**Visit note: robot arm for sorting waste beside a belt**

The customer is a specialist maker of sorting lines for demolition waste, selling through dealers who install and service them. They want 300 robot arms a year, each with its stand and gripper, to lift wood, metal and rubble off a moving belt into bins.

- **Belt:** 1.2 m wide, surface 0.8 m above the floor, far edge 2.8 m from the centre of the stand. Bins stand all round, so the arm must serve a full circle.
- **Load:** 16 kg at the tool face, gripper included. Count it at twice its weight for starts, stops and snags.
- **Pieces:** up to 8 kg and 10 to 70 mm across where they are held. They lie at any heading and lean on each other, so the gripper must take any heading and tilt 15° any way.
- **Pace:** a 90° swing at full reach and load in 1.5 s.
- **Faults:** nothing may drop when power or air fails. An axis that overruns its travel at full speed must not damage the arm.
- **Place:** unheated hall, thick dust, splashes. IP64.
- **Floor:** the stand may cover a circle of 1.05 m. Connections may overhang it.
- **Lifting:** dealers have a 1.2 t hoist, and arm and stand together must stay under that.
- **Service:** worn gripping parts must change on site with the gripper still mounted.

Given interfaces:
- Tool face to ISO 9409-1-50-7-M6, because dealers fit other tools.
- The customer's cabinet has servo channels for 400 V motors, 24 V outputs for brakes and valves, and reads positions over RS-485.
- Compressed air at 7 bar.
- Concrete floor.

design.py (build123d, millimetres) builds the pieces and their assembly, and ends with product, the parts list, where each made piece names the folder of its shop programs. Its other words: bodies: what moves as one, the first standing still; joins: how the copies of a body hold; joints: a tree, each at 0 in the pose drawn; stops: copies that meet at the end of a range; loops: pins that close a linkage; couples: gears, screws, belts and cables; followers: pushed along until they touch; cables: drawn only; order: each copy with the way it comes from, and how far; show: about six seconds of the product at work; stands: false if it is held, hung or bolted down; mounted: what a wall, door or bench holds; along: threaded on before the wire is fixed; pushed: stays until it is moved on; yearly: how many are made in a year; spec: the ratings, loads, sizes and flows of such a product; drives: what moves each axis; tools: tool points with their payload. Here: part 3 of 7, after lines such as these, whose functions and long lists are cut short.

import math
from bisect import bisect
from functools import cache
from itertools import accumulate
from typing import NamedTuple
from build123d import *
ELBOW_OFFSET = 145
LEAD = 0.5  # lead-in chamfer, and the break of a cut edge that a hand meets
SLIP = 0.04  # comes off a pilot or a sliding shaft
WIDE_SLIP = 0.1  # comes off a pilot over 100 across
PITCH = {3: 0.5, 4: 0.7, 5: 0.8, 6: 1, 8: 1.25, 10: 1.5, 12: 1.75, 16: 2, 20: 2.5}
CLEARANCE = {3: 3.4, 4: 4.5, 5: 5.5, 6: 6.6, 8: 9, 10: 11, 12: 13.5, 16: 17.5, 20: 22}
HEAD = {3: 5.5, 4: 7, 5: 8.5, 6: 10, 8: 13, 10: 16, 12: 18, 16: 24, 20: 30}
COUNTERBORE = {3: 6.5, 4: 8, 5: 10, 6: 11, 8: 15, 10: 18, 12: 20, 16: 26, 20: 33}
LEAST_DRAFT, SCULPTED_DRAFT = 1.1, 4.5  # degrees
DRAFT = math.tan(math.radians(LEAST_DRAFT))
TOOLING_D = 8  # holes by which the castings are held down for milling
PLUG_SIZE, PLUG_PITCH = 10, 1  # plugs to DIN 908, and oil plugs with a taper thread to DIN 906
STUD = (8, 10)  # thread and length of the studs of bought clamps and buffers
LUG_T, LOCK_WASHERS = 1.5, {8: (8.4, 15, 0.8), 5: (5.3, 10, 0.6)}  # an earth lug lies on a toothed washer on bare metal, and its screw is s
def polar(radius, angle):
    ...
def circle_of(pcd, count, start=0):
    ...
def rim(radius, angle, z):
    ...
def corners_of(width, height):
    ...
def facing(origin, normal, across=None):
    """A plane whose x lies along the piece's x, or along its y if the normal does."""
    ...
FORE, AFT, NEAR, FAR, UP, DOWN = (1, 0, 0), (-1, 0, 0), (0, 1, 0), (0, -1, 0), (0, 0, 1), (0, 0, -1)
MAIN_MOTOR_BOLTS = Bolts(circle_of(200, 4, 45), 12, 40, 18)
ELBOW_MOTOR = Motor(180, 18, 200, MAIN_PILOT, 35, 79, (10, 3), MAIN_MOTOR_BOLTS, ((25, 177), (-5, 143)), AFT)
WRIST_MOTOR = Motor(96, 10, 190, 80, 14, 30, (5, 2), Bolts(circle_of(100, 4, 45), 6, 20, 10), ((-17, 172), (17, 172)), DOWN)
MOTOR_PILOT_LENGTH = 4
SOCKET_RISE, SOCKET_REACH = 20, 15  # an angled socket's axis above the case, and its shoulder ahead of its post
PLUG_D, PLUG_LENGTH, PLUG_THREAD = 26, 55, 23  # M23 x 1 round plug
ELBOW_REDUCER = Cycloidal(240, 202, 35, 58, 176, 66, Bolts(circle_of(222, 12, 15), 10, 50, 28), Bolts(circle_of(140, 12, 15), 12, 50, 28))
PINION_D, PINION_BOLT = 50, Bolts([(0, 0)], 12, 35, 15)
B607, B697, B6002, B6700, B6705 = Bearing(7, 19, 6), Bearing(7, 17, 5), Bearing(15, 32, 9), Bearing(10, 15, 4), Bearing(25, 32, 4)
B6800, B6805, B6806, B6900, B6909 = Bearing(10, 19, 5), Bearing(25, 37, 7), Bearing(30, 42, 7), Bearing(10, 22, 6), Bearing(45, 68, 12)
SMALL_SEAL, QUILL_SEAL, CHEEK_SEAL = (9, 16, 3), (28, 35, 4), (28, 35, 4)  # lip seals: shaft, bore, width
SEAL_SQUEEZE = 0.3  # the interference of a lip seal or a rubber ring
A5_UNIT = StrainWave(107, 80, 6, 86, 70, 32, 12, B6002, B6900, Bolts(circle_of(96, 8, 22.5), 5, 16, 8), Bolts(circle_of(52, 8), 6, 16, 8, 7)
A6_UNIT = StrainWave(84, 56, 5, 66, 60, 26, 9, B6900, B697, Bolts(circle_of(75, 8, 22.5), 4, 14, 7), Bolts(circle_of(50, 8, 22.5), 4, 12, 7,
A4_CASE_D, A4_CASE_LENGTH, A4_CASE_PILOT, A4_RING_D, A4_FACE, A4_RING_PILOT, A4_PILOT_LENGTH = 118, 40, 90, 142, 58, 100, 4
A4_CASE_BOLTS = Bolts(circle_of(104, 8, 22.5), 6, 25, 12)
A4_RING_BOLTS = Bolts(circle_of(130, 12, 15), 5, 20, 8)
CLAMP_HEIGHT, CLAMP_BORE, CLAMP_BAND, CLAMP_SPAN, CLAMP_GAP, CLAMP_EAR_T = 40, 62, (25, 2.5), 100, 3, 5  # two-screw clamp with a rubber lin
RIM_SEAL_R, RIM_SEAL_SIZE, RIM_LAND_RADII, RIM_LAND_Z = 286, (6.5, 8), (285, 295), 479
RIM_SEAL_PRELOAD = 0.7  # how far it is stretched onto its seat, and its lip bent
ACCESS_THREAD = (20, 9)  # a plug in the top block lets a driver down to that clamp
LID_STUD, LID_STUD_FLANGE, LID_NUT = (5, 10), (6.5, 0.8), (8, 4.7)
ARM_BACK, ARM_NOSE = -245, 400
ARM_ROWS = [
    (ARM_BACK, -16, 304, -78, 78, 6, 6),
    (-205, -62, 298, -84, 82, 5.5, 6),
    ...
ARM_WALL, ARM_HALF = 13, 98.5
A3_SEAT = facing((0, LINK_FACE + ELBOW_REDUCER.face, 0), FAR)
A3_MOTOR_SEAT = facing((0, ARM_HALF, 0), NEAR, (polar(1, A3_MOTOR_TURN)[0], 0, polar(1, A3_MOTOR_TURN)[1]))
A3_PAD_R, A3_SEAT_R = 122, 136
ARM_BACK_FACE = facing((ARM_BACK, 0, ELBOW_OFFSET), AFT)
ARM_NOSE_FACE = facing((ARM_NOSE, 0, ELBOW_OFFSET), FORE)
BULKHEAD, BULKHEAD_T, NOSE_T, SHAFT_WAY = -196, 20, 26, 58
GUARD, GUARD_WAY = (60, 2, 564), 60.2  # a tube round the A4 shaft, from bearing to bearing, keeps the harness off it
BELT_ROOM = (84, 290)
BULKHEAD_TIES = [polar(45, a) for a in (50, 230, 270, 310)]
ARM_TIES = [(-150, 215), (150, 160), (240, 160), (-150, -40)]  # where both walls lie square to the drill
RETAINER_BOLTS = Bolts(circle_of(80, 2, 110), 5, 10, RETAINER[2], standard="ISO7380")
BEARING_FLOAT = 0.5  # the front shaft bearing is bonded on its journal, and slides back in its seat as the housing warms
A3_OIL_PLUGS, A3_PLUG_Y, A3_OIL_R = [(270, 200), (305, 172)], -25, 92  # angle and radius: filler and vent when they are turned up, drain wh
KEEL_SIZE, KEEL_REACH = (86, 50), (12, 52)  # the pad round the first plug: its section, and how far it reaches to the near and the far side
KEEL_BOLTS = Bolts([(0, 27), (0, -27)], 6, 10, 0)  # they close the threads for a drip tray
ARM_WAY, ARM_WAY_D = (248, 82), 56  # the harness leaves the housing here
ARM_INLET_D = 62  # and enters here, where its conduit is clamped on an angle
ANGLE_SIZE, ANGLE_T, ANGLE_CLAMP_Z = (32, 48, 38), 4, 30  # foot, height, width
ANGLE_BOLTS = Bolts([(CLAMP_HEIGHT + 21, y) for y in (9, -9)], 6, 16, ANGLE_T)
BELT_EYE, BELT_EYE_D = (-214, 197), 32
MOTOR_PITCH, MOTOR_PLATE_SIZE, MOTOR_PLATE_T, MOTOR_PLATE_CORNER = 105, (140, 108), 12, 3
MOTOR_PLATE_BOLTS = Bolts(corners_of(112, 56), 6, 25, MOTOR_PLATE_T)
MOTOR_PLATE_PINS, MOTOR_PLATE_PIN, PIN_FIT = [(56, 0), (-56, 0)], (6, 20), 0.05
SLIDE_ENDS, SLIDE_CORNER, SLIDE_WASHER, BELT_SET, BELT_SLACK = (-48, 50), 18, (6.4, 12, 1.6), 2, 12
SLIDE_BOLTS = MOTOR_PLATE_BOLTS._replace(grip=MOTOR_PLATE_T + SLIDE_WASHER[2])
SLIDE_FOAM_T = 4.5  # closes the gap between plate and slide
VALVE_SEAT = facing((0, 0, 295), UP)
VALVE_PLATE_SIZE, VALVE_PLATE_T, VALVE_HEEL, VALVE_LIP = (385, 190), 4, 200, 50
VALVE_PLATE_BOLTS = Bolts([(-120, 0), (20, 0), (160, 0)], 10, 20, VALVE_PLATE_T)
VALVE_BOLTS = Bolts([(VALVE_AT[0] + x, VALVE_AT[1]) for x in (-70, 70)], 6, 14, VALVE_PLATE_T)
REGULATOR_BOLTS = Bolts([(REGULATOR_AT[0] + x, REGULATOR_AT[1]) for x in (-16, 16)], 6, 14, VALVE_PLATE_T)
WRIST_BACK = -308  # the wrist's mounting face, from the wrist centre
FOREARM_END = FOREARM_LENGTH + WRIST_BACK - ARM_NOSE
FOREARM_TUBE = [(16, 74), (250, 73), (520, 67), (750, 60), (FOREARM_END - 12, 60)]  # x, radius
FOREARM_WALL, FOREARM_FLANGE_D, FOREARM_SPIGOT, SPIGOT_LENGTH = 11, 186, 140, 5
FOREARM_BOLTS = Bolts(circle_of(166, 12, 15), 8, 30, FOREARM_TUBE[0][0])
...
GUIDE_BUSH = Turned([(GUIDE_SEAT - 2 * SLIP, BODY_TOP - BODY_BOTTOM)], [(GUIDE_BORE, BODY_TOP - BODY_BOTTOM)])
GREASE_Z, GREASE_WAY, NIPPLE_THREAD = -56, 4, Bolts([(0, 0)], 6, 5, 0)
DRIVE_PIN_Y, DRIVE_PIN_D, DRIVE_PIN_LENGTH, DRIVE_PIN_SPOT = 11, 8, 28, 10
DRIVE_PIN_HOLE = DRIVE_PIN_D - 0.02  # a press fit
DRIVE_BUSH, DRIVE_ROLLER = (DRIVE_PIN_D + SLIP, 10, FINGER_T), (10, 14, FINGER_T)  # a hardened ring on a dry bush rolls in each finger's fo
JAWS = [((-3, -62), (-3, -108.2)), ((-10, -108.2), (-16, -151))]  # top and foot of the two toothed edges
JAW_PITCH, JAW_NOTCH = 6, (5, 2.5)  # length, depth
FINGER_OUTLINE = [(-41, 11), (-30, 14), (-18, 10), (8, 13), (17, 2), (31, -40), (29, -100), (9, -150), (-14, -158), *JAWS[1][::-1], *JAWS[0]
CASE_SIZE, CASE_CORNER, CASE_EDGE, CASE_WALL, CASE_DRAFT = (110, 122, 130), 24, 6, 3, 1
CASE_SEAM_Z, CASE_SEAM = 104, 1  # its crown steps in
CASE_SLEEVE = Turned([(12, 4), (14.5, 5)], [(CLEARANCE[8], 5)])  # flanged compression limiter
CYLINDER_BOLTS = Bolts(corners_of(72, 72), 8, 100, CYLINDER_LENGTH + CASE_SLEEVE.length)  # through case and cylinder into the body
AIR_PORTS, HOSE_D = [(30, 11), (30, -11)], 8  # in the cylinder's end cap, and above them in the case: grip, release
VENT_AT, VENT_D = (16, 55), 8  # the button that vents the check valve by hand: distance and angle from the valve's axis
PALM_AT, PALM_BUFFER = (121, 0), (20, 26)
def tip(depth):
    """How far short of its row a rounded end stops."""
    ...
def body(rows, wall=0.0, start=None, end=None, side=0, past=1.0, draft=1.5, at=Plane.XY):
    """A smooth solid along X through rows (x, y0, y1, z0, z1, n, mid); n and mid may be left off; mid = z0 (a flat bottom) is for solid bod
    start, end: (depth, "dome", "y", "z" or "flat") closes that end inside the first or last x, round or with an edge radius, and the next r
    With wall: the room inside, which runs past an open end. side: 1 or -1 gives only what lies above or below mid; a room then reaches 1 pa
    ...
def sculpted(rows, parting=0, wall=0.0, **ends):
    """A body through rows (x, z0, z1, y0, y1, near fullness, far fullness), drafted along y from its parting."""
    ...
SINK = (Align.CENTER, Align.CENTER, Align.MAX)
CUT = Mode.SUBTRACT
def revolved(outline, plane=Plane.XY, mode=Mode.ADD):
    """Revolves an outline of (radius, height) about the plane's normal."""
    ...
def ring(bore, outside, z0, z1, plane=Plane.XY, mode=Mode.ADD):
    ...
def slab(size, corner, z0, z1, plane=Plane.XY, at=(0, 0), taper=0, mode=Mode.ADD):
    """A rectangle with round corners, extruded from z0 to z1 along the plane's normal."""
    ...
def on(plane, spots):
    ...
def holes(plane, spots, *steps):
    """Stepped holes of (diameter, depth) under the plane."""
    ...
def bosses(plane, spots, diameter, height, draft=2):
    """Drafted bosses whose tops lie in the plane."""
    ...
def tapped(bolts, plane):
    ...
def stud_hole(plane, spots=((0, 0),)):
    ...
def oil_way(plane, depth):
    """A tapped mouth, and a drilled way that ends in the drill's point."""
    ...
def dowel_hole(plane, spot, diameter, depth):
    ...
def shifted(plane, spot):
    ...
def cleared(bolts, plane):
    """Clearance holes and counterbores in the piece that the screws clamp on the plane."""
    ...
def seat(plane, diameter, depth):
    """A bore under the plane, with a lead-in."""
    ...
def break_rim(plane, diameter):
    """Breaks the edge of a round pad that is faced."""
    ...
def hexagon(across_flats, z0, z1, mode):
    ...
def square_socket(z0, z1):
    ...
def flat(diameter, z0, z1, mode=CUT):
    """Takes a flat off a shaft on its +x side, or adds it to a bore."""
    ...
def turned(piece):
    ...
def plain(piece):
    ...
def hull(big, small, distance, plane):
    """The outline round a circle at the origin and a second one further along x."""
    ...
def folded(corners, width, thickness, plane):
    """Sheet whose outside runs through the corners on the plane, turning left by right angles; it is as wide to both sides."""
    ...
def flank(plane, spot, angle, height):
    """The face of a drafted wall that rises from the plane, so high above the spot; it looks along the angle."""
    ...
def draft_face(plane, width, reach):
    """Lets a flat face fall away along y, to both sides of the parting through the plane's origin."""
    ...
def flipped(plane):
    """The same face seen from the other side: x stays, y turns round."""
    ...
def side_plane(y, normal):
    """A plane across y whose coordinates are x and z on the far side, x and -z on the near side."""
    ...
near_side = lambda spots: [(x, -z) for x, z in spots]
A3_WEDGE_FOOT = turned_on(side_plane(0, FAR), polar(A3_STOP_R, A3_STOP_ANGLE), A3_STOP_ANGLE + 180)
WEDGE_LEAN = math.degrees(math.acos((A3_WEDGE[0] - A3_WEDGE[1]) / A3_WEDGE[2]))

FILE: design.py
A3_BUFFER_SEATS = [flank(shifted(A3_WEDGE_FOOT, (A3_WEDGE[2] / 2, 0)), polar(sum(A3_WEDGE[:2]) / 2, angle), angle, -A3_STOP_Y) for angle in (WEDGE_LEAN, -WEDGE_LEAN)]
A3_PLUG_SEATS = [Plane((x, A3_PLUG_Y, z), NEAR, (x, 0, z)) for x, z in (polar(radius, angle) for angle, radius in A3_OIL_PLUGS)]
KEEL_FACE = Plane(A3_PLUG_SEATS[0].origin, (0, 1, -DRAFT), (0, -DRAFT, -1))
A3_MASTER = facing((0, -ARM_HALF + 1, A3_MASTER_R), FAR)
SLIDE_SEATS = [facing((ARM_BACK, 0, ELBOW_OFFSET + side * MOTOR_PITCH), AFT, (0, -side, 0)) for side in (1, -1)]
BULKHEAD_FACE = facing((BULKHEAD, 0, ELBOW_OFFSET), AFT)
A3_RECESS = [(0, 0), (ELBOW_REDUCER.flange / 2 + 4, 0), (ELBOW_REDUCER.flange / 2 + 6, 50), (0, 50)]
A3_OIL_ROOM = [(0, 0), (ELBOW_REDUCER.pilot / 2 - 3, 0), (ELBOW_REDUCER.pilot / 2 - 3, -38), (62, -41), (46, -57), (46, A3_SEAT.origin.Y - A3_MOTOR_SEAT.origin.Y), (0, A3_SEAT.origin.Y - A3_MOTOR_SEAT.origin.Y)]
ARM_WAY_SEATS = [facing((ARM_WAY[0], ARM_HALF, ARM_WAY[1]), NEAR), A3_WEDGE_FOOT.offset(-A3_WEDGE_TOP)]
ARM_WAYS = list(zip(ARM_WAY_SEATS, (ARM_WAY_D, ARM_INLET_D)))
BELT_EYE_SEAT = facing((BELT_EYE[0], 85, BELT_EYE[1]), NEAR)
NOSE_FLOOR = ARM_NOSE_FACE.offset(-SPIGOT_LENGTH - 1)
RETAINERS = [(BULKHEAD_FACE, RETAINER_BOLTS), (NOSE_FLOOR, RETAINER_BOLTS._replace(spots=near_side(RETAINER_BOLTS.spots)))]
HOLDER_SEAT = facing((ARM_NOSE - 22, 0, ELBOW_OFFSET + 98), UP)


@cache
def arm_skin():
    with BuildPart() as skin:
        add(sculpted(ARM_ROWS))
        bosses(A3_MOTOR_SEAT, [(0, 0)], 2 * A3_PAD_R, 60, draft=12)
        extrude(hull(*(r - DRAFT * A3_STOP_Y for r in A3_WEDGE[:2]), A3_WEDGE[2], A3_WEDGE_FOOT), -A3_WEDGE_TOP, taper=LEAST_DRAFT)
        bosses(ARM_WAY_SEATS[0], [(0, 0)], ARM_WAY_D + 14, 50, draft=5)
        bosses(BELT_EYE_SEAT, [(0, 0)], BELT_EYE_D + 16, 20, draft=5)
        for reach in (-KEEL_REACH[0], KEEL_REACH[1]):
            slab(KEEL_SIZE, 6, 0, reach, side_plane(0, FAR), (0, KEEL_FACE.origin.Z + DRAFT * A3_PLUG_Y + KEEL_SIZE[1] / 2), LEAST_DRAFT)
        bosses(VALVE_SEAT, VALVE_PLATE_BOLTS.spots, 30, 64, draft=5)
        bosses(HOLDER_SEAT, [(0, 0)], 26, 14, draft=5)
        for pad in [*(shifted(VALVE_SEAT, spot) for spot in VALVE_PLATE_BOLTS.spots), HOLDER_SEAT]:
            draft_face(pad, 32, 16)
        revolved(A3_RECESS, A3_SEAT, CUT)
    return skin.part


@cache
def arm_room():
    with BuildPart() as room:
        add(sculpted(ARM_ROWS, 0, ARM_WALL))
        split(bisect_by=Plane.YZ.offset(BULKHEAD + BULKHEAD_T), keep=Keep.TOP)
        split(bisect_by=Plane.YZ.offset(ARM_NOSE - NOSE_T), keep=Keep.BOTTOM)
        length = A3_SEAT.origin.Y - A3_MOTOR_SEAT.origin.Y
        revolved([(0, 60), (A3_SEAT_R + 3, 60), (A3_SEAT_R, -14), (116, -36), (108, -52), (70, -55), (58, -67), (58, length + 44), (70, length + 32), (112, length + 32), (140, length - 5), (0, length - 5)], A3_SEAT, CUT)
        ring(0, A3_WEDGE_BORE, 20, -A3_WEDGE_TOP - A3_WEDGE_WALL, A3_WEDGE_FOOT)
        for plane, (_, radius) in zip(A3_PLUG_SEATS, A3_OIL_PLUGS):
            ring(0, 26, A3_OIL_R - radius, 0, plane, CUT)
        ring(0, SHAFT_WAY, -BULKHEAD_T - 5, 0, BULKHEAD_FACE)
        ring(0, SHAFT_WAY, -NOSE_T - 5, 0, ARM_NOSE_FACE)
        slab(BELT_ROOM, BELT_ROOM[0] / 2 - 2, ARM_BACK - BULKHEAD, 0, ARM_BACK_FACE)
        for plane, diameter in ARM_WAYS:
            ring(0, diameter, -60, 0, plane)
        ring(0, BELT_EYE_D, -50, 0, BELT_EYE_SEAT)
    return room.part


def make_arm_housing():
    with BuildPart() as part:
        add(arm_skin())
        add(arm_room(), mode=CUT)
        revolved(A3_OIL_ROOM, A3_SEAT, CUT)
        seat(A3_SEAT, ELBOW_REDUCER.pilot, ELBOW_REDUCER.pilot_length + 1)
        tapped(ELBOW_REDUCER.case_bolts, A3_SEAT)
        for plane in A3_BUFFER_SEATS:
            stud_hole(plane)
        holes(A3_MASTER.offset(2), [(0, 0)], (MASTER_D, ARM_WALL + 5))
        seat(A3_MOTOR_SEAT, ELBOW_MOTOR.pilot, MOTOR_PILOT_LENGTH + 1)
        tapped(MAIN_MOTOR_BOLTS, A3_MOTOR_SEAT)
        break_rim(A3_MOTOR_SEAT, 2 * A3_PAD_R)
        for plane in (ARM_BACK_FACE, *SLIDE_SEATS):
            tapped(MOTOR_PLATE_BOLTS, plane)
        holes(ARM_BACK_FACE, MOTOR_PLATE_PINS, (MOTOR_PLATE_PIN[0], MOTOR_PLATE_PIN[1] / 2 + 1))
        seat(ARM_NOSE_FACE, FOREARM_SPIGOT, SPIGOT_LENGTH + 1)
        seat(BULKHEAD_FACE, B6909.housing, B6909.width)
        seat(NOSE_FLOOR, B6909.sliding_housing, B6909.width + BEARING_FLOAT)
        for plane, bolts in RETAINERS:
            holes(plane, [(0, 0)], (GUARD_WAY, BULKHEAD_T))
            tapped(bolts, plane)
        for plane, (_, radius) in zip(A3_PLUG_SEATS, A3_OIL_PLUGS):
            oil_way(plane, radius - A3_OIL_R)
        tapped(FOREARM_BOLTS, ARM_NOSE_FACE)
        tapped(VALVE_PLATE_BOLTS, VALVE_SEAT)
        stud_hole(HOLDER_SEAT)
        tapped(ANGLE_BOLTS, ARM_WAY_SEATS[1])
        tapped(KEEL_BOLTS, KEEL_FACE)
        holes(BULKHEAD_FACE, BULKHEAD_TIES, (TOOLING_D, BULKHEAD_T))
        holes(ARM_NOSE_FACE, near_side(BULKHEAD_TIES), (TOOLING_D, NOSE_T))
        holes(side_plane(110, NEAR), near_side(ARM_TIES), (TOOLING_D, 220))
    return part.part


def make_shaft_guard():
    return tube(*GUARD)


ANGLE_CLAMP_SEAT = facing((CLAMP_HEIGHT, 0, ANGLE_CLAMP_Z), AFT, DOWN)


def make_clamp_angle():
    foot, height, width = ANGLE_SIZE
    with BuildPart() as part:
        folded([(0, height), (0, 0), (foot, 0)], width, ANGLE_T, Plane.XZ.shift_origin((CLAMP_HEIGHT, 0, 0)))
        cleared(ANGLE_BOLTS, Plane.XY)
        holes(ANGLE_CLAMP_SEAT, [(0, 0)], (CLEARANCE[STUD[0]], ANGLE_T))
    return part.part


MOTOR_FACE = Plane.XY.offset(MOTOR_PLATE_T)


def motor_seat():
    seat(MOTOR_FACE, WRIST_MOTOR.pilot, MOTOR_PLATE_T)
    holes(MOTOR_FACE, WRIST_MOTOR.bolts.spots, (WRIST_MOTOR.bolts.size, MOTOR_PLATE_T))


def make_motor_plate():
    with BuildPart() as part:
        slab(MOTOR_PLATE_SIZE, MOTOR_PLATE_CORNER, 0, MOTOR_PLATE_T)
        motor_seat()
        cleared(MOTOR_PLATE_BOLTS, Plane.XY)
        holes(MOTOR_FACE, MOTOR_PLATE_PINS, (MOTOR_PLATE_PIN[0] + PIN_FIT, MOTOR_PLATE_T))
    return part.part


def make_motor_slide():
    with BuildPart() as part:
        slab((MOTOR_PLATE_SIZE[0], SLIDE_ENDS[1] - SLIDE_ENDS[0]), 0, 0, MOTOR_PLATE_T, at=(0, sum(SLIDE_ENDS) / 2))
        for end, corner in ((0, MOTOR_PLATE_CORNER), (-1, SLIDE_CORNER)):
            fillet(part.edges().filter_by(Axis.Z).group_by(Axis.Y)[end], corner)
        motor_seat()
        with BuildSketch():
            with Locations(*SLIDE_BOLTS.spots):
                SlotCenterToCenter(2 * BELT_SET, CLEARANCE[SLIDE_BOLTS.size], rotation=90)
        extrude(amount=MOTOR_PLATE_T, mode=CUT)
    return part.part


def make_valve_plate():
    length, width = VALVE_PLATE_SIZE
    with BuildPart() as part:
        folded([(-length, 0), (0, 0), (0, VALVE_LIP)], width, VALVE_PLATE_T, Plane((VALVE_HEEL, 0, VALVE_PLATE_T), FORE, NEAR))
        for bolts in (VALVE_PLATE_BOLTS, VALVE_BOLTS, REGULATOR_BOLTS):
            cleared(bolts, Plane.XY)
    return part.part


FOREARM_OUTSIDE = [(FOREARM_SPIGOT / 2 - WIDE_SLIP / 2 - LEAD, -SPIGOT_LENGTH), (FOREARM_SPIGOT / 2 - WIDE_SLIP / 2, LEAD - SPIGOT_LENGTH), (FOREARM_SPIGOT / 2 - WIDE_SLIP / 2, 0)]
FOREARM_OUTSIDE += [(FOREARM_FLANGE_D / 2 - LEAD, 0), (FOREARM_FLANGE_D / 2, LEAD), (FOREARM_FLANGE_D / 2, FOREARM_BOLTS.grip - LEAD), (FOREARM_FLANGE_D / 2 - LEAD, FOREARM_BOLTS.grip)]
WRIST_BOLT_SEATS = [Plane((x, y, 0), z_dir=rim(polar(1, WRIST_BOLT_LEAN)[1], math.degrees(math.atan2(y, x)), -polar(1, WRIST_BOLT_LEAN)[0])) for x, y in WRIST_BOLT_SPOTS]
FOREARM_BOLT_SEATS = [Plane(Pos(0, 0, FOREARM_END) * plane.location) for plane in WRIST_BOLT_SEATS]
under_heads = lambda r: (r, FOREARM_END - (WRIST_BOLT.grip - (r - math.hypot(*WRIST_BOLT_SPOTS[0])) * polar(1, WRIST_BOLT_LEAN)[1]) / polar(1, WRIST_BOLT_LEAN)[0])  # the cone on which their heads lie
FOREARM_OUTSIDE += [(r, x) for x, r in FOREARM_TUBE[:-1]] + [under_heads(FOREARM_TUBE[-1][1])]
FOREARM_OUTSIDE += [under_heads(GEAR_HOUSING_D / 2 - LEAD), (GEAR_HOUSING_D / 2, under_heads(GEAR_HOUSING_D / 2 - LEAD)[1] + LEAD), (GEAR_HOUSING_D / 2, FOREARM_END - LEAD), (GEAR_HOUSING_D / 2 - LEAD, FOREARM_END)]

FOREARM_OUTSIDE += [(GEAR_HOUSING_PILOT / 2 - WIDE_SLIP / 2, FOREARM_END), (GEAR_HOUSING_PILOT / 2 - WIDE_SLIP / 2, FOREARM_END + SPIGOT_LENGTH - LEAD), (GEAR_HOUSING_PILOT / 2 - WIDE_SLIP / 2 - LEAD, FOREARM_END + SPIGOT_LENGTH)]
FOREARM_BORE = [(FOREARM_TUBE[0][1] - FOREARM_WALL, -SPIGOT_LENGTH)] + [(r - FOREARM_WALL, x) for x, r in FOREARM_TUBE[1:-1]] + [(FOREARM_TUBE[-1][1] - FOREARM_WALL, FOREARM_END + SPIGOT_LENGTH)]


def make_forearm():
    with BuildPart() as part:
        revolved(FOREARM_OUTSIDE + FOREARM_BORE[::-1])
        cleared(FOREARM_BOLTS, Plane.XY)
        for plane in FOREARM_BOLT_SEATS:
            cleared(WRIST_BOLT._replace(grip=WRIST_BOLT.grip + 2), plane.offset(-1))
    return part.part


# ================================================================ drive shafts of the wrist
def pulley_shaft(piece):
    with BuildPart() as part:
        turned(piece)
        flat(PULLEY_BORE, 0, PULLEY_LENGTH)
    return part.part


def make_a4_pulley_shaft():
    return pulley_shaft(A4_PULLEY_SHAFT)


def make_a5_pulley_shaft():
    return pulley_shaft(A5_PULLEY_SHAFT)


def tube(outside, wall, length):
    with BuildPart() as part:
        ring(outside - 2 * wall, outside, 0, length)
    return part.part


def make_a4_tube():
    return tube(*A4_TUBE)


def make_a5_tube():
    return tube(*A5_TUBE)


def make_a6_shaft():
    diameter, length = A6_BAR
    with BuildPart() as part:
        turned(Turned([(diameter - SLIP, length)], tips=(A6_TIP, A6_TIP)))
        with BuildSketch(Plane.XY, Plane.XY.offset(length - A6_SQUARE_LENGTH)):
            Circle(diameter)
            Rectangle(A6_SQUARE, A6_SQUARE, mode=CUT)
        extrude(amount=A6_SQUARE_LENGTH, mode=CUT)
    return part.part


def shaft_end(piece, across_flats):
    with BuildPart() as part:
        turned(piece)
        with BuildSketch(Plane.XY.offset(piece.outside[1][1])):
            Circle(across_flats)
            RegularPolygon((across_flats - 2 * SLIP) / 2, 6, major_radius=False, mode=CUT)
        extrude(amount=piece.length, mode=CUT)
    return part.part


def make_a4_shaft_end():
    return shaft_end(A4_SHAFT_END, A4_HEX)


def make_a5_shaft_end():
    return shaft_end(A5_SHAFT_END, A5_HEX)


def make_journal_sleeve():
    return plain(JOURNAL_SLEEVE)


def make_guide_sleeve():
    return plain(GUIDE_SLEEVE)


def guide_bore(bearing):
    """(radius, z) inside a guide: two lips hold the bearing's outer ring between them."""
    r, half = (bearing.outside - SEAL_SQUEEZE) / 2, bearing.width / 2
    side = [(r, half), (r - GUIDE_LIP, half), (r - GUIDE_LIP, GUIDE_LENGTH / 2)]
    return [(r, -z) for r, z in side[::-1]] + side


def guide_outside(tube):
    r = (tube[0] - 2 * tube[1] + SEAL_SQUEEZE) / 2
    side = [(r, GUIDE_LENGTH / 2 - 1.5), (r - LEAD, GUIDE_LENGTH / 2)]
    return [(r, -z) for r, z in side[::-1]] + side


def guide(bearing, tube):
    with BuildPart() as part:
        revolved(guide_outside(tube) + guide_bore(bearing)[::-1])
    return part.part


def make_a5_guide():
    return guide(B6705, A4_TUBE)


def make_a6_guide():
    return guide(B6700, A5_TUBE)


def keyway(motor, z0, z1):
    width, height = motor.key
    reach = motor.shaft / 2 + height + 0.3
    slab((reach, width), 0, z0, z1, at=(reach / 2, 0), mode=CUT)


SET_SCREW = (4, 5)  # ISO 4026
set_screw_seat = lambda z: Plane((0, WRIST_MOTOR.shaft / 2 + SET_SCREW[1], z), FORE, NEAR)
KEYWAY_RUN_OUT = facing((COUPLING.outside[0][0] / 2, 0, KEYWAY_END), FORE)


def make_coupling():
    with BuildPart() as part:
        turned(COUPLING)
        square_socket(COUPLING.inside[0][1], COUPLING.length)
        holes(KEYWAY_RUN_OUT, [(0, 0)], (RUN_OUT_D, COUPLING.outside[0][0] / 2 - 6))
        keyway(WRIST_MOTOR, 0, KEYWAY_END)
        holes(set_screw_seat(COUPLING_SCREW_Z), [(0, 0)], (SET_SCREW[0], COUPLING.outside[0][0] / 2))
    return part.part


def make_cartridge():
    with BuildPart() as part:
        turned(CARTRIDGE)
        cleared(CARTRIDGE_BOLTS, facing((0, 0, CARTRIDGE_BOLTS.grip), DOWN))
    return part.part


QUILL_FLAT, STEM_FLAT = 16, 20
PULLEY_END = flipped(Plane.XY)


def make_quill():
    with BuildPart() as part:
        turned(QUILL)
        hexagon(A5_HEX + SLIP, 0, QUILL_SOCKET, CUT)
        flat(B6805.bore, QUILL.length - QUILL_FLAT, QUILL.length)
    return part.part


def make_a6_input_shaft():
    with BuildPart() as part:
        turned(A6_INPUT)
        square_socket(0, A6_INPUT_SOCKET)
        flat(SMALL_MITRE.bore, A6_INPUT.length - STEM_FLAT, A6_INPUT.length)
    return part.part


def make_trunnion():
    with BuildPart() as part:
        turned(TRUNNION)
        cleared(TRUNNION_BOLTS, Plane.XY.offset(TRUNNION.outside[0][1]))
    return part.part


def make_cross_shaft():
    with BuildPart() as part:
        turned(CROSS_SHAFT)
        flat(WRIST_PULLEY_BORE, 0, CROSS_SHAFT.outside[0][1])
        flat(SMALL_MITRE.bore, CROSS_SHAFT.length - STEM_FLAT, CROSS_SHAFT.length)
        tapped(PULLEY_BOLT, PULLEY_END)
    return part.part


# ================================================================ wrist
A4_CASE_SEAT = facing((0, 0, A4_SEAT - WRIST_BACK), DOWN)
STUD_Z = A4_SEAT - WRIST_BACK - A4_CASE_BOLTS.grip / 2
UNION_SEAT = Plane((-GEAR_HOUSING_D / 2, 0, STUD_Z), UP, AFT)
GEAR_MARK = facing((0, GEAR_HOUSING_D / 2, A4_MARKS[0] - WRIST_BACK), NEAR)


def make_gear_housing():
    with BuildPart() as part:
        turned(GEAR_HOUSING)
        ring(GEAR_HOUSING_D - 2 * GEAR_SEAM[1], GEAR_HOUSING_D + 2, 0, GEAR_SEAM[0], Plane.XY.offset(GEAR_SEAM_X - WRIST_BACK), CUT)
        for plane in WRIST_BOLT_SEATS:
            tapped(WRIST_BOLT._replace(grip=WRIST_BOLT.grip - 1), plane.offset(1))
        cleared(A4_CASE_BOLTS, A4_CASE_SEAT)
        stud_hole(UNION_SEAT)
        holes(GEAR_MARK, [(0, 0)], MARK)
    return part.part


WRIST_BACK_FACE = facing((WRIST_HOUSING_BACK, 0, 0), AFT)
HEAD_TRUNNION = side_plane(-TRUNNION_SEAT, FAR)
HEAD_PLUG_SEATS = [facing((0, 0, side * (HEAD_R - 0.5)), (0, 0, side)) for side in (1, -1)]
A5_BUFFER_SEATS = [Plane((A5_BUFFER_AT[0], 0, side * A5_BUFFER_AT[1]), NEAR, (polar(1, A5_BUFFER_LEAN)[1], 0, side * polar(1, A5_BUFFER_LEAN)[0])) for side in (1, -1)]
WRIST_MARK = facing((A4_MARKS[1], 0, WRIST_ROWS[0][2]), UP)
NECK_PLUG_SEATS = [Plane((NECK_PLUG_AT[0], *polar(NECK_PLUG_AT[1], angle)), z_dir=(math.tan(math.radians(NECK_PLUG_LEAN)), *polar(1, angle))) for angle in NECK_PLUG_ANGLES]
HEAD_OUTLINE = [(0, -HEAD_HALF), (HEAD_END_R, -HEAD_HALF), (HEAD_R - 1.5, -28), (HEAD_R, 0), (HEAD_R - 1.5, 28), (HEAD_END_R, HEAD_HALF), (0, HEAD_HALF)]


@cache
def wrist_skin():
    with BuildPart() as skin:
        add(sculpted(WRIST_ROWS))
        revolved(HEAD_OUTLINE, side_plane(0, NEAR))
    return skin.part


@cache
def wrist_room():
    with BuildPart() as room:
        depth = CARTRIDGE_SEAT.origin.X - WRIST_HOUSING_BACK
        neck, fit_end, head = CARTRIDGE_D / 2 - 2, depth + CARTRIDGE_FIT, WRIST_ROWS[-1][0] - 2 - WRIST_HOUSING_BACK
        revolved([(0, 0), (A4_RING_PILOT / 2 - 3, 0), (A4_RING_PILOT / 2 - 3, -8), (57, -24), (55, 20 - depth), (CARTRIDGE_FLANGE / 2 + 2, 3 - depth), (CARTRIDGE_FLANGE / 2 + 2, -depth), (neck, -depth), (neck, 4 - fit_end), (neck + 3, -fit_end), (neck + 3, -head), (0, -head)], WRIST_BACK_FACE)
        revolved([(0, 0), (A5_UNIT.pilot / 2 - 3, 0), (A5_UNIT.pilot / 2 - 3, -12), (49, -24), (49, -70), (38, -80), (0, -80)], A5_SEAT)
    return room.part


def make_wrist_housing():
    with BuildPart() as part:
        add(wrist_skin())
        add(wrist_room(), mode=CUT)
        seat(WRIST_BACK_FACE, A4_RING_PILOT, A4_PILOT_LENGTH + 1)
        tapped(A4_RING_BOLTS, WRIST_BACK_FACE)
        seat(CARTRIDGE_SEAT, CARTRIDGE_D, CARTRIDGE_FIT)
        tapped(CARTRIDGE_BOLTS, CARTRIDGE_SEAT)
        seat(A5_SEAT, A5_UNIT.pilot, A5_UNIT.pilot_length + 1)
        tapped(A5_UNIT.case_bolts, A5_SEAT)
        holes(side_plane(-HEAD_HALF, FAR), [(0, 0)], (TRUNNION_FLANGE, HEAD_HALF - TRUNNION_SEAT))
        seat(HEAD_TRUNNION, TRUNNION_D, 14)
        tapped(TRUNNION_BOLTS, HEAD_TRUNNION)
        for plane in HEAD_PLUG_SEATS:
            oil_way(plane, HEAD_OIL_WAY)
        for plane in A5_BUFFER_SEATS:
            ring(0, A5_BUFFER_ROOM, 0, A5_BUFFER.height, plane, CUT)
            holes(plane, [(0, 0)], (A5_BUFFER.stud[0], NECK_WALL))
        for plane in NECK_PLUG_SEATS:
            oil_way(plane, NECK_OIL_WAY)
        dowel_hole(side_plane(-HEAD_HALF, FAR), A5_MASTER_AT, MASTER_D, MASTER_DEPTH)
        holes(WRIST_MARK, [(0, 0)], MARK)
    return part.part


CHEEK_FACE = side_plane(-CHEEK_OUTER, FAR)
BELT_FLOOR = CHEEK_FACE.offset(-BELT_WAY_DEPTH)
CHEEK_SEAT = side_plane(CHEEK_INNER, NEAR)
NOSE_TRUNNION = facing((NOSE_PINION, -TRUNNION_SEAT, 0), FAR)
NOSE_BORE, NOSE_BORE_DEPTH = 36, 43
NOSE_PLUG_SEAT = Plane(NOSE_PLUG_AT, NEAR, (-polar(1, NOSE_PLUG_LEAN)[1], 0, polar(1, NOSE_PLUG_LEAN)[0]))
NOSE_MARK = facing((A6_MARK_X, 0, NOSE_ROWS[-1][4]), UP)
SUPPORT_LIP = CHEEK_SEAL[1:]  # bore and width of the lip behind the support bearing, which holds the seal
SUPPORT_DEPTH = CHEEK_OUTER - CHEEK_INNER - BELT_WAY_DEPTH - SUPPORT_LIP[1]


@cache
def frame_blank():
    lean = CHEEK_R * math.tan(math.radians(1.5))
    with BuildPart() as blank:
        extrude(hull(CHEEK_R, CHEEK_TIP_R, NOSE_PINION, CHEEK_FACE), CHEEK_INNER - CHEEK_OUTER)
        with BuildSketch(Plane.YZ):  # draft of the cheek's inner face
            Polygon((-CHEEK_INNER, 0), (-CHEEK_INNER - 2 * lean, -2 * CHEEK_R), (0, -2 * CHEEK_R), (0, 2 * CHEEK_R), (-CHEEK_INNER - 2 * lean, 2 * CHEEK_R), align=None)
        extrude(amount=2 * NOSE_PINION, both=True, mode=CUT)
        add(body([(*row, 0) for row in NOSE_ROWS], draft=3))
        with BuildSketch(side_plane(1 - CHEEK_INNER, NEAR)):  # draft of the nose's back
            Polygon((NOSE_ROWS[0][0] + 0.2, 0), (NOSE_ROWS[0][0] + 0.2 + lean, CHEEK_R), (0, CHEEK_R), (0, -CHEEK_R), (NOSE_ROWS[0][0] + 0.2 + lean, -CHEEK_R), align=None)
        extrude(amount=2 * CHEEK_OUTER, mode=CUT)
        r, root = TRUNNION_FLANGE / 2, CHEEK_INNER - TRUNNION_SEAT + NOSE_WALL
        revolved([(0, root), (r, root), (r, -NOSE_WALL), (r - NOSE_WALL, -2 * NOSE_WALL), (0, -2 * NOSE_WALL)], shifted(NOSE_TRUNNION, (-NOSE_WALL, 0)))
        slab((400, 400), 0, 0, 40, CHEEK_SEAT, mode=CUT)
    return blank.part


def belt_way(plane, depth):
    """Room for the wrist belt and its roller, above the plane."""
    slab((NOSE_PINION + 2 * BELT_WAY_R, 2 * BELT_WAY_R), BELT_WAY_R - 0.5, 0, depth, plane, at=(NOSE_PINION / 2, 0), mode=CUT)
    holes(plane.offset(depth), [ROLLER_AT], (ROLLER_ROOM_D, depth))


def make_swing_frame():
    with BuildPart() as part:
        add(frame_blank())
        belt_way(BELT_FLOOR, BELT_WAY_DEPTH)
        holes(BELT_FLOOR, ROLLER_BOLT.spots, (ROLLER_BOLT.size, CHEEK_OUTER - CHEEK_INNER))
        holes(CHEEK_FACE, [A5_MASTER_AT], (MASTER_D, CHEEK_OUTER - CHEEK_INNER))
        seat(BELT_FLOOR, B6805.housing, SUPPORT_DEPTH)
        holes(CHEEK_FACE, [(0, 0)], (SUPPORT_LIP[0], CHEEK_OUTER - CHEEK_INNER))
        holes(CHEEK_FACE, [(NOSE_PINION, 0)], (TRUNNION_FLANGE, CHEEK_OUTER - TRUNNION_SEAT))
        seat(NOSE_TRUNNION, TRUNNION_D, TRUNNION_SEAT - 8)
        tapped(TRUNNION_BOLTS, NOSE_TRUNNION)
        tapped(BELT_COVER_BOLTS, CHEEK_FACE)
        seat(A6_SEAT, A6_UNIT.pilot, A6_UNIT.pilot_length + 1)
        holes(A6_SEAT, [(0, 0)], (NOSE_BORE, NOSE_BORE_DEPTH))
        tapped(A6_UNIT.case_bolts, A6_SEAT)
        oil_way(NOSE_PLUG_SEAT, NOSE_OIL_WAY)
        holes(NOSE_MARK, [(0, 0)], (MARK[0], MARK[1] + 1))
        tapped(CHEEK_BOLTS, CHEEK_SEAT)
        dowel_hole(CHEEK_SEAT, CHEEK_PIN_AT, CHEEK_PIN[0], CHEEK_PIN[1] / 2)
    return part.part


A5_OUTPUT = A5_SEAT.offset(A5_UNIT.face)
CHEEK_POCKET = [(0, 0), (A5_UNIT.flange / 2 + 3, 0), (A5_UNIT.flange / 2 + 2, 14), (A5_UNIT.body / 2 + 4, A5_OUTPUT.origin.Y - CHEEK_INNER - 3), (0, A5_OUTPUT.origin.Y - CHEEK_INNER - 3)]


@cache
def cheek_skin():
    parting, back = CHEEK_INNER - CHEEK_STOCK - 1, DRIVE_CHEEK_ROWS[0][0]
    rows = [(x, z0, z1, 2 * parting - crown, crown, 6, 6) for x, z0, z1, crown in DRIVE_CHEEK_ROWS]
    with BuildPart() as skin:
        add(sculpted(rows, parting, start=(-back, "z"), side=-1))
        split(bisect_by=CHEEK_SEAT.offset(-CHEEK_STOCK), keep=Keep.TOP)
        for x, way in ((back + tip(-back), AFT), (DRIVE_CHEEK_ROWS[-1][0], FORE)):
            draft_face(facing((x, parting - 1, 0), way), 70, 40)
    return skin.part


def make_drive_cheek():
    with BuildPart() as part:
        add(cheek_skin())
        split(bisect_by=CHEEK_SEAT, keep=Keep.TOP)
        revolved(CHEEK_POCKET, CHEEK_SEAT, CUT)
        seat(flipped(A5_OUTPUT).offset(3), A5_UNIT.output, 3)
        cleared(A5_UNIT.output_bolts._replace(sunk=12), A5_OUTPUT)
        cleared(CHEEK_BOLTS, CHEEK_SEAT)
        dowel_hole(flipped(CHEEK_SEAT), CHEEK_PIN_AT, CHEEK_PIN[0], CHEEK_PIN[1] / 2 + 1)
    return part.part


def make_belt_cover():
    with BuildPart() as part:
        extrude(hull(CHEEK_R, CHEEK_TIP_R, NOSE_PINION, Plane.XY), BELT_COVER_T)
        fillet(part.edges().group_by(Axis.Z)[-1], BELT_COVER_EDGE)
        belt_way(Plane.XY, BELT_COVER_POCKET)
        holes(Plane.XY.offset(BELT_COVER_T), [A5_MASTER_AT], (MASTER_D, BELT_COVER_T))
        cleared(BELT_COVER_BOLTS, Plane.XY)
    return part.part


FLANGE_MARK = facing((0, TOOL_FLANGE_D / 2, TOOL_FLANGE.length - TOOL_FLANGE_T / 2), NEAR)


def make_tool_flange():
    spigot = TOOL_FLANGE.outside[0][1]
    face = Plane.XY.offset(TOOL_FLANGE.length)
    with BuildPart() as part:
        turned(TOOL_FLANGE)
        holes(face, TOOL_THREADS, (TOOL_BOLTS.size, TOOL_FLANGE_T))
        holes(face, [TOOL_PIN], (TOOL_PIN_D, TOOL_FLANGE_T))
        cleared(A6_UNIT.output_bolts, Plane.XY.offset(spigot))
        holes(FLANGE_MARK, [(0, 0)], MARK)
    return part.part


# ================================================================ gripper
ADAPTER_EDGE = Plane((0, ADAPTER_BOTTOM, 0), UP, FAR)
ADAPTER_CORNER, ADAPTER_SPIGOT, TOOL_PIN_DEPTH = 12, 5, 13
HEEL_FACE = facing((0, 0, ADAPTER_BOTTOM), DOWN)
CYLINDER_SEAT = facing((GRIP_X, 0, BODY_TOP), UP)
BODY_UNDERSIDE = facing((0, 0, BODY_BOTTOM), DOWN)
BODY_FRONT = facing((BODY_LENGTH, 0, PIVOT_Z), FORE)
PIVOTS = [(PIVOT_Y, 0), (-PIVOT_Y, 0)]
DRIVE_PINS = [(DRIVE_PIN_Y, 0), (-DRIVE_PIN_Y, 0)]
PALM_SEAT = facing((*PALM_AT, BODY_BOTTOM), DOWN)
NIPPLE_SEAT = facing((BODY_LENGTH, 0, GREASE_Z), FORE)
BUSH_SIDE = facing((GUIDE_SEAT / 2, 0, GREASE_Z - BODY_BOTTOM), FORE)
CROSSHEAD_SIDE = facing((GUIDE_BORE / 2, 0, CROSSHEAD_UNDER), FORE)


def make_gripper_adapter():
    with BuildPart() as part:
        slab((2 * ADAPTER_HALF, ADAPTER_TOP - ADAPTER_BOTTOM), 0, 0, ADAPTER_T, at=(0, (ADAPTER_TOP + ADAPTER_BOTTOM) / 2))
        fillet(part.edges().filter_by(Axis.Z).group_by(Axis.Y)[-1], ADAPTER_CORNER)
        r = (TOOL_CENTRING - SLIP) / 2
        revolved([(0, 0), (r, 0), (r, LEAD - ADAPTER_SPIGOT), (r - LEAD, -ADAPTER_SPIGOT), (0, -ADAPTER_SPIGOT)])
        cleared(TOOL_BOLTS, Plane.XY)
        dowel_hole(flipped(Plane.XY), (TOOL_PIN[0], -TOOL_PIN[1]), TOOL_PIN_D + PIN_FIT, TOOL_PIN_DEPTH)
        tapped(BODY_BOLTS, ADAPTER_EDGE)
    return part.part


def make_gripper_body():
    with BuildPart() as part:
        slab((BODY_LENGTH, 2 * BODY_HALF), BODY_CORNER / 2, BODY_BOTTOM, BODY_TOP, at=(BODY_LENGTH / 2, 0))
        slab((2 * ADAPTER_T, 3 * BODY_HALF), 0, ADAPTER_BOTTOM, BODY_TOP, mode=CUT)
        slab((FINGER_SLOT, 3 * BODY_HALF), 0, BODY_BOTTOM, FINGER_SLOT_TOP, at=(GRIP_X, 0), mode=CUT)
        seat(CYLINDER_SEAT, GUIDE_SEAT, GUIDE_BUSH.length)
        holes(NIPPLE_SEAT, [(0, 0)], (GREASE_WAY, BODY_LENGTH - GRIP_X))
        tapped(NIPPLE_THREAD, NIPPLE_SEAT)
        cleared(BODY_BOLTS, HEEL_FACE)
        tapped(CYLINDER_BOLTS, CYLINDER_SEAT)
        holes(BODY_FRONT, PIVOTS, (PIVOT_D, PIVOT_LENGTH + 1), (PIVOT_D - 0.2, PIVOT_LENGTH + 3))
        holes(BODY_UNDERSIDE, PIVOT_SCREWS, (SET_SCREW[0], PIVOT_Z - BODY_BOTTOM))
        stud_hole(PALM_SEAT)
    return part.part


def make_guide_bush():
    with BuildPart() as part:
        turned(GUIDE_BUSH)
        slab((FINGER_SLOT + BUSH_RELIEF, 2 * GUIDE_SEAT), 0, 0, FINGER_SLOT_TOP - BODY_BOTTOM, mode=CUT)
        holes(BUSH_SIDE, [(0, 0)], (GREASE_WAY, GUIDE_SEAT / 2))
    return part.part


def make_crosshead():
    with BuildPart() as part:
        turned(CROSSHEAD_BLANK)
        slab((FINGER_SLOT, 2 * GUIDE_BORE), 0, 0, CROSSHEAD_GAP, mode=CUT)
        holes(CROSSHEAD_SIDE, DRIVE_PINS, (DRIVE_PIN_SPOT, (GUIDE_BORE - DRIVE_PIN_LENGTH) / 2), (DRIVE_PIN_HOLE, GUIDE_BORE))
    return part.part


FINGER_CORNER, FORK_WIDTH, FORK_LENGTH = 2, DRIVE_ROLLER[1] + 0.1, 20
FORK_AT = (DRIVE_PIN_Y - PIVOT_Y + 1 - FORK_LENGTH / 2, 0)


def make_finger(fork=FORK_WIDTH):
    with BuildPart() as part:
        with BuildSketch() as outline:
            with BuildLine():
                Polyline(*FINGER_OUTLINE, close=True)
            make_face()
            fillet(outline.vertices(), FINGER_CORNER)
            for top, foot in JAWS:  # the steep flanks of the teeth look up, against the load
                edge, (length, depth) = Vector(foot) - Vector(top), JAW_NOTCH
                with Locations(Pos(top) * Rot(0, 0, math.degrees(math.atan2(edge.Y, edge.X)))):
                    with Locations(*[(x, 0) for x in range(3, int(edge.length) - length - 1, JAW_PITCH)]):
                        Polygon((0, -1), (length, -1), (length, depth), (0, 0), align=None, mode=CUT)
            with Locations(FORK_AT):
                SlotCenterToCenter(FORK_LENGTH, fork, mode=CUT)
            Circle((PIVOT_D + 0.05) / 2, mode=CUT)
        extrude(amount=FINGER_T)
    return part.part


CASE_SEAT = Plane.XY.offset(CYLINDER_LENGTH)
CASE_WELL_DRAFT = DRAFT * (CASE_SIZE[2] - CYLINDER_LENGTH)


def case_shell(inset):
    """The case's form, so far inside its skin."""
    length, width, height = CASE_SIZE
    for step, top in ((inset, CASE_SEAM_Z - inset), (inset + CASE_SEAM, height - inset)):
        slab((length - 2 * step, width - 2 * step), CASE_CORNER - step, 0, top, taper=CASE_DRAFT)


def case_outside():
    height = CASE_SIZE[2]
    sleeve_d, floor = CASE_SLEEVE.outside[0]
    with BuildPart() as outside:
        case_shell(0)
        fillet(outside.edges().group_by(Axis.Z)[-1], CASE_EDGE)
        with Locations(*on(flipped(CASE_SEAT.offset(floor)), CYLINDER_BOLTS.spots)):
            Cone(COUNTERBORE[CYLINDER_BOLTS.size] / 2 + CASE_WELL_DRAFT, COUNTERBORE[CYLINDER_BOLTS.size] / 2, height - CYLINDER_LENGTH, align=SINK, mode=CUT)
        holes(CASE_SEAT.offset(floor), CYLINDER_BOLTS.spots, (sleeve_d - 0.1, floor))
        holes(Plane.XY.offset(height), AIR_PORTS, (HOSE_D + 3, CASE_WALL))
        holes(PORT_SEATS[0].offset(height - CYLINDER_LENGTH), [polar(*VENT_AT)], (VENT_D + 3, CASE_WALL))
    return outside.part


def case_inside():
    height = CASE_SIZE[2]
    with BuildPart() as crown:
        slab(CASE_SIZE[:2], 0, height - CASE_WALL, height)
        with Locations(*on(flipped(CASE_SEAT), CYLINDER_BOLTS.spots)):
            Cone(COUNTERBORE[CYLINDER_BOLTS.size] / 2 + CASE_WALL + CASE_WELL_DRAFT, COUNTERBORE[CYLINDER_BOLTS.size] / 2 + CASE_WALL, height - CYLINDER_LENGTH, align=SINK)
        fillet(crown.edges().filter_by(GeomType.CIRCLE).group_by(Axis.Z)[1], CASE_WALL / 2)  # the roots of the screw wells
    with BuildPart() as inside:
        case_shell(CASE_WALL)
        fillet(inside.edges().group_by(Axis.Z)[-1], CASE_EDGE - CASE_WALL)
        add(crown.part, mode=CUT)
    return inside.part


def make_gripper_case():
    with BuildPart() as part:
        add(case_outside())
        add(case_inside(), mode=CUT)
    return part.part


# ================================================================ bought parts
@cache
def screw(standard, size, length):
    r, head = size / 2, HEAD[size] / 2
    shank = [(0, -length), (r - 0.1 * size, -length), (r, 0.1 * size - length), (r, 0)]
    with BuildPart() as part:
        if standard == "ISO4762":
            revolved(shank + [(head, 0), (head, 0.9 * size), (head - 0.1 * size, size), (0, size)])
            hexagon(0.8 * size, 0.45 * size, size, CUT)
        elif standard == "ISO7380":
            revolved(shank + [(0.875 * size, 0), (0.875 * size, 0.1 * size), (0.7 * size, 0.35 * size), (0.4 * size, 0.55 * size), (0, 0.55 * size)])
            hexagon(0.6 * size, 0.2 * size, size, CUT)
        else:
            revolved(shank + [(0, 0)])
            hexagon(1.5 * size, 0, 0.625 * size, Mode.ADD)
    return part.part


def set_screw():
    size, length = SET_SCREW
    with BuildPart() as part:
        revolved([(0, -length), (0.38 * size, -length), (size / 2, 0.5 - length), (size / 2, 0), (0, 0)])
        hexagon(size / 2, -2, 0, CUT)
    return part.part


def dowel(diameter, length):
    return plain(Turned([(diameter, length)]))


def sleeve(bore, outside, length):
    with BuildPart() as part:
        ring(bore, outside, 0, length)
    return part.part


def stud(size=STUD):
    ring(0, size[0], -size[1], 0)


def buffer(size):
    r, edge = size.d / 2, size.d / 20
    with BuildPart() as part:
        revolved([(0, 0), (r, 0), (r, size.height - edge), (r - edge, size.height), (0, size.height)])
        stud(size.stud)
    return part.part

def shoulder_screw():
    """The end of its shoulder lies on z = 0."""
    (shoulder, length), (head, height) = STOP_SHOULDER, STOP_SCREW_HEAD
    with BuildPart() as part:
        turned(Turned([(shoulder - SLIP, length), (head, length + height)]))
        stud(STOP_THREAD)
        hexagon(12, length + height / 2, length + height, CUT)
    return part.part


def weld_stud():
    with BuildPart() as part:
        ring(0, LID_STUD_FLANGE[0], 0, LID_STUD_FLANGE[1])
        ring(0, LID_STUD[0], 0, LID_STUD[1])
    return part.part


def nut(size, across_flats, height):
    bore, r = size / 2, across_flats / 2
    with BuildPart() as part:
        hexagon(across_flats, 0, height, Mode.ADD)
        revolved([(bore, 0), (r - 0.1, 0), (r + 1.5, 0.9), (r + 1.5, height - 0.9), (r - 0.1, height), (bore, height)], mode=Mode.INTERSECT)
    return part.part


def lip_seal(seal):
    shaft, bore, width = seal
    return sleeve(shaft, bore + SEAL_SQUEEZE, width)


def v_ring():
    r, (width, height) = RIM_SEAL_R - RIM_SEAL_PRELOAD, RIM_SEAL_SIZE
    with BuildPart() as part:
        revolved([(r, 0), (r + width, 0), (r + width, 3.5), (r + 2, 4), (r + width, height - 1), (r + width, height + RIM_SEAL_PRELOAD), (r + width - 1, height + RIM_SEAL_PRELOAD), (r, 5)])
    return part.part


def grease_nipple():
    with BuildPart() as part:
        stud((NIPPLE_THREAD.size, NIPPLE_THREAD.length))
        hexagon(7, 0, 3, Mode.ADD)
        revolved([(0, 1), (2.5, 3), (0, 3)], mode=CUT)
    return part.part


def access_plug():
    with BuildPart() as part:
        stud(ACCESS_THREAD)
        ring(0, ACCESS_THREAD[0] + 5, 0, 3)
        hexagon(8, -2, 3, CUT)
    return part.part


def foam_strip():
    with BuildPart() as part:
        slab((MOTOR_PLATE_SIZE[0], SLIDE_FOAM_T), 0, 0, MOTOR_PLATE_T, at=(0, (MOTOR_PLATE_SIZE[1] + SLIDE_FOAM_T) / 2))
    return part.part


def pull_dowel(diameter, length):
    """ISO 8735; its thread is drawn as a plain hole"""
    with BuildPart() as part:
        turned(Turned([(diameter, length)]))
        holes(Plane.XY.offset(length), [(0, 0)], (5, 10))
    return part.part


def earth_lug(size):
    with BuildPart() as part:
        ring(size + 0.4, 2 * size, 0, LUG_T)
        slab((1.5 * size, 0.8 * size), 0, 0, LUG_T, at=(-1.4 * size, 0))
        ring(0, size, 0, 2 * size, facing((-2 * size, 0, size / 2), AFT))
    return part.part


def o_ring(bore, cord=3):
    with BuildPart() as part:
        Torus((bore + cord) / 2, cord / 2)
    return part.part


def inner_ring(bearing):
    return sleeve(bearing.bore, bearing.shoulder + 0.2, bearing.width)


def outer_ring(bearing):
    return sleeve(bearing.shoulder + 0.4, bearing.outside, bearing.width)


def screw_plug():
    with BuildPart() as part:
        revolved([(0, -8), (5, -8), (5, 0), (7, 0), (7, 3), (0, 3)])
        hexagon(5, -2, 3, CUT)
    return part.part


def taper_plug():
    with BuildPart() as part:
        ring(0, PLUG_SIZE, -8, 0)
        hexagon(5, -4, 0, CUT)
    return part.part


def female(bolts, plane, depth=None):
    """The tapped holes of a bought unit."""
    ends = lambda spot: [list(plane.from_local_coords((*spot, z))) for z in (0, -(depth or bolts.thread))]
    return [dict(zip(("from", "to"), ends(spot)), male=False, d=bolts.size, pitch=PITCH[bolts.size]) for spot in bolts.spots]


def male(size, length, pitch=None):
    return [{"male": True, "d": size, "pitch": pitch or PITCH[size], "from": [0, 0, 0], "to": [0, 0, -length]}]


# ---------------------------------------------------------------- servo motors
cap_length = lambda motor: round(0.42 * motor.square)
MOTOR_RING_BORE = 120
MOTOR_SEAL = (40, 55, 8)  # shaft, bore, width to DIN 3760: it keeps the reducer's oil out of the A1, A2 and A3 motors and their brakes


def socket_planes(motor):
    """The shoulders of the power and the resolver socket."""
    return [Plane(Vector(x, 0.48 * motor.square + SOCKET_RISE, z) + Vector(motor.plug_way) * SOCKET_REACH, NEAR, motor.plug_way) for x, z in motor.sockets]


def motor_stator(motor):
    end, side = motor.length - cap_length(motor), 0.96 * motor.square
    notch = side - 2 * (motor.bolts.spots[0][0] - HEAD[motor.bolts.size] / 2 - 2)
    with BuildPart() as part:
        with BuildSketch():
            Rectangle(motor.square, motor.square)
            Circle(0.65 * motor.square, mode=Mode.INTERSECT)
        extrude(amount=motor.flange)
        with BuildSketch(Plane.XY.offset(motor.flange)):
            Rectangle(side, side)
            with Locations(*corners_of(side, side)):
                RectangleRounded(notch, notch, 0.05 * motor.square, mode=CUT)
        extrude(amount=end - motor.flange)
        ring(0, motor.pilot - SLIP, -MOTOR_PILOT_LENGTH, 0)
        holes(Plane.XY.offset(end), [(0, 0)], (motor.square / 2, end - 2 * motor.flange), (motor.shaft + 5.1, end + MOTOR_PILOT_LENGTH))
        holes(Plane.XY.offset(motor.flange), motor.bolts.spots, (CLEARANCE[motor.bolts.size], motor.flange))
        if motor.bolts is MAIN_MOTOR_BOLTS:
            ring(MOTOR_RING_BORE - 1, MOTOR_RING_BORE + 7, 0, 2.3, mode=CUT)
            ring(0, MOTOR_SEAL[1], -MOTOR_PILOT_LENGTH, MOTOR_SEAL[2] - MOTOR_PILOT_LENGTH, mode=CUT)
    return part.part


def motor_rotor(motor):
    end, r, core = motor.length - cap_length(motor), motor.shaft / 2, motor.square / 4 - 0.5
    width, height = motor.key
    with BuildPart() as part:
        revolved([(0, -motor.shaft_length), (r - LEAD, -motor.shaft_length), (r, LEAD - motor.shaft_length), (r, -MOTOR_PILOT_LENGTH), (r + 2.5, -MOTOR_PILOT_LENGTH), (r + 2.5, 2 * motor.flange + 0.2), (core, 2 * motor.flange + 0.2), (core, end - 0.2), (0.6 * r, end - 0.2), (0.6 * r, motor.length - 8), (0, motor.length - 8)])
        slab((2 * height + 2, width), 0, 3 - motor.shaft_length, -MOTOR_PILOT_LENGTH - 4, at=(r - 1, 0))
        if motor.bolts is MAIN_MOTOR_BOLTS:
            tapped(PINION_BOLT, shaft_tip(motor))
    return part.part


def shaft_tip(motor):
    return facing((0, 0, -motor.shaft_length), DOWN)


def motor_brake(motor):
    start = motor.length - cap_length(motor)
    with BuildPart() as part:
        ring(0.6 * motor.shaft + 0.1, 0.7 * motor.square, start, start + cap_length(motor) / 2)
    return part.part


def motor_resolver(motor):
    start = motor.length - cap_length(motor) / 2
    with BuildPart() as part:
        ring(0.6 * motor.shaft + 0.6, 0.35 * motor.square, start, start + 0.3 * cap_length(motor))
    return part.part


def motor_cap(motor):
    start, side = motor.length - cap_length(motor), 0.96 * motor.square
    diagonal = 2 * math.hypot(*motor.bolts.spots[0]) - HEAD[motor.bolts.size] - 2
    with BuildPart() as part:
        with BuildSketch(Plane.XY.offset(start)):
            Rectangle(side, side)
            Rectangle(diagonal, diagonal, rotation=45, mode=Mode.INTERSECT)
        extrude(amount=cap_length(motor))
        chamfer(part.edges().group_by(Axis.Z)[-1], 0.035 * motor.square)
        bosses(Plane.XY.offset(motor.length + 0.05 * motor.square), [(0, 0)], 0.25 * motor.square, 0.06 * motor.square, draft=10)
        screw_heads = Plane.XY.offset(motor.length + 0.02 * motor.square), circle_of(0.78 * motor.square, 4, 45)
        bosses(*screw_heads, 0.05 * motor.square, 0.03 * motor.square)
        holes(*screw_heads, (0.025 * motor.square, 0.015 * motor.square))
        ring(0, 0.78 * motor.square, start, motor.length - 5, mode=CUT)
        for (x, z), socket in zip(motor.sockets, socket_planes(motor)):
            with Locations((x, side / 2 + SOCKET_RISE / 2 + 4, z)):
                Box(PLUG_D, SOCKET_RISE + 18, PLUG_D)
            ring(0, PLUG_D, -SOCKET_REACH, 0, socket)
            ring(0, PLUG_THREAD, 0, 10, socket)
    return part.part


def socket_threads(motor):
    return [{"male": True, "d": PLUG_THREAD, "pitch": 1, "from": list(p.offset(10).origin), "to": list(p.origin)} for p in socket_planes(motor)]
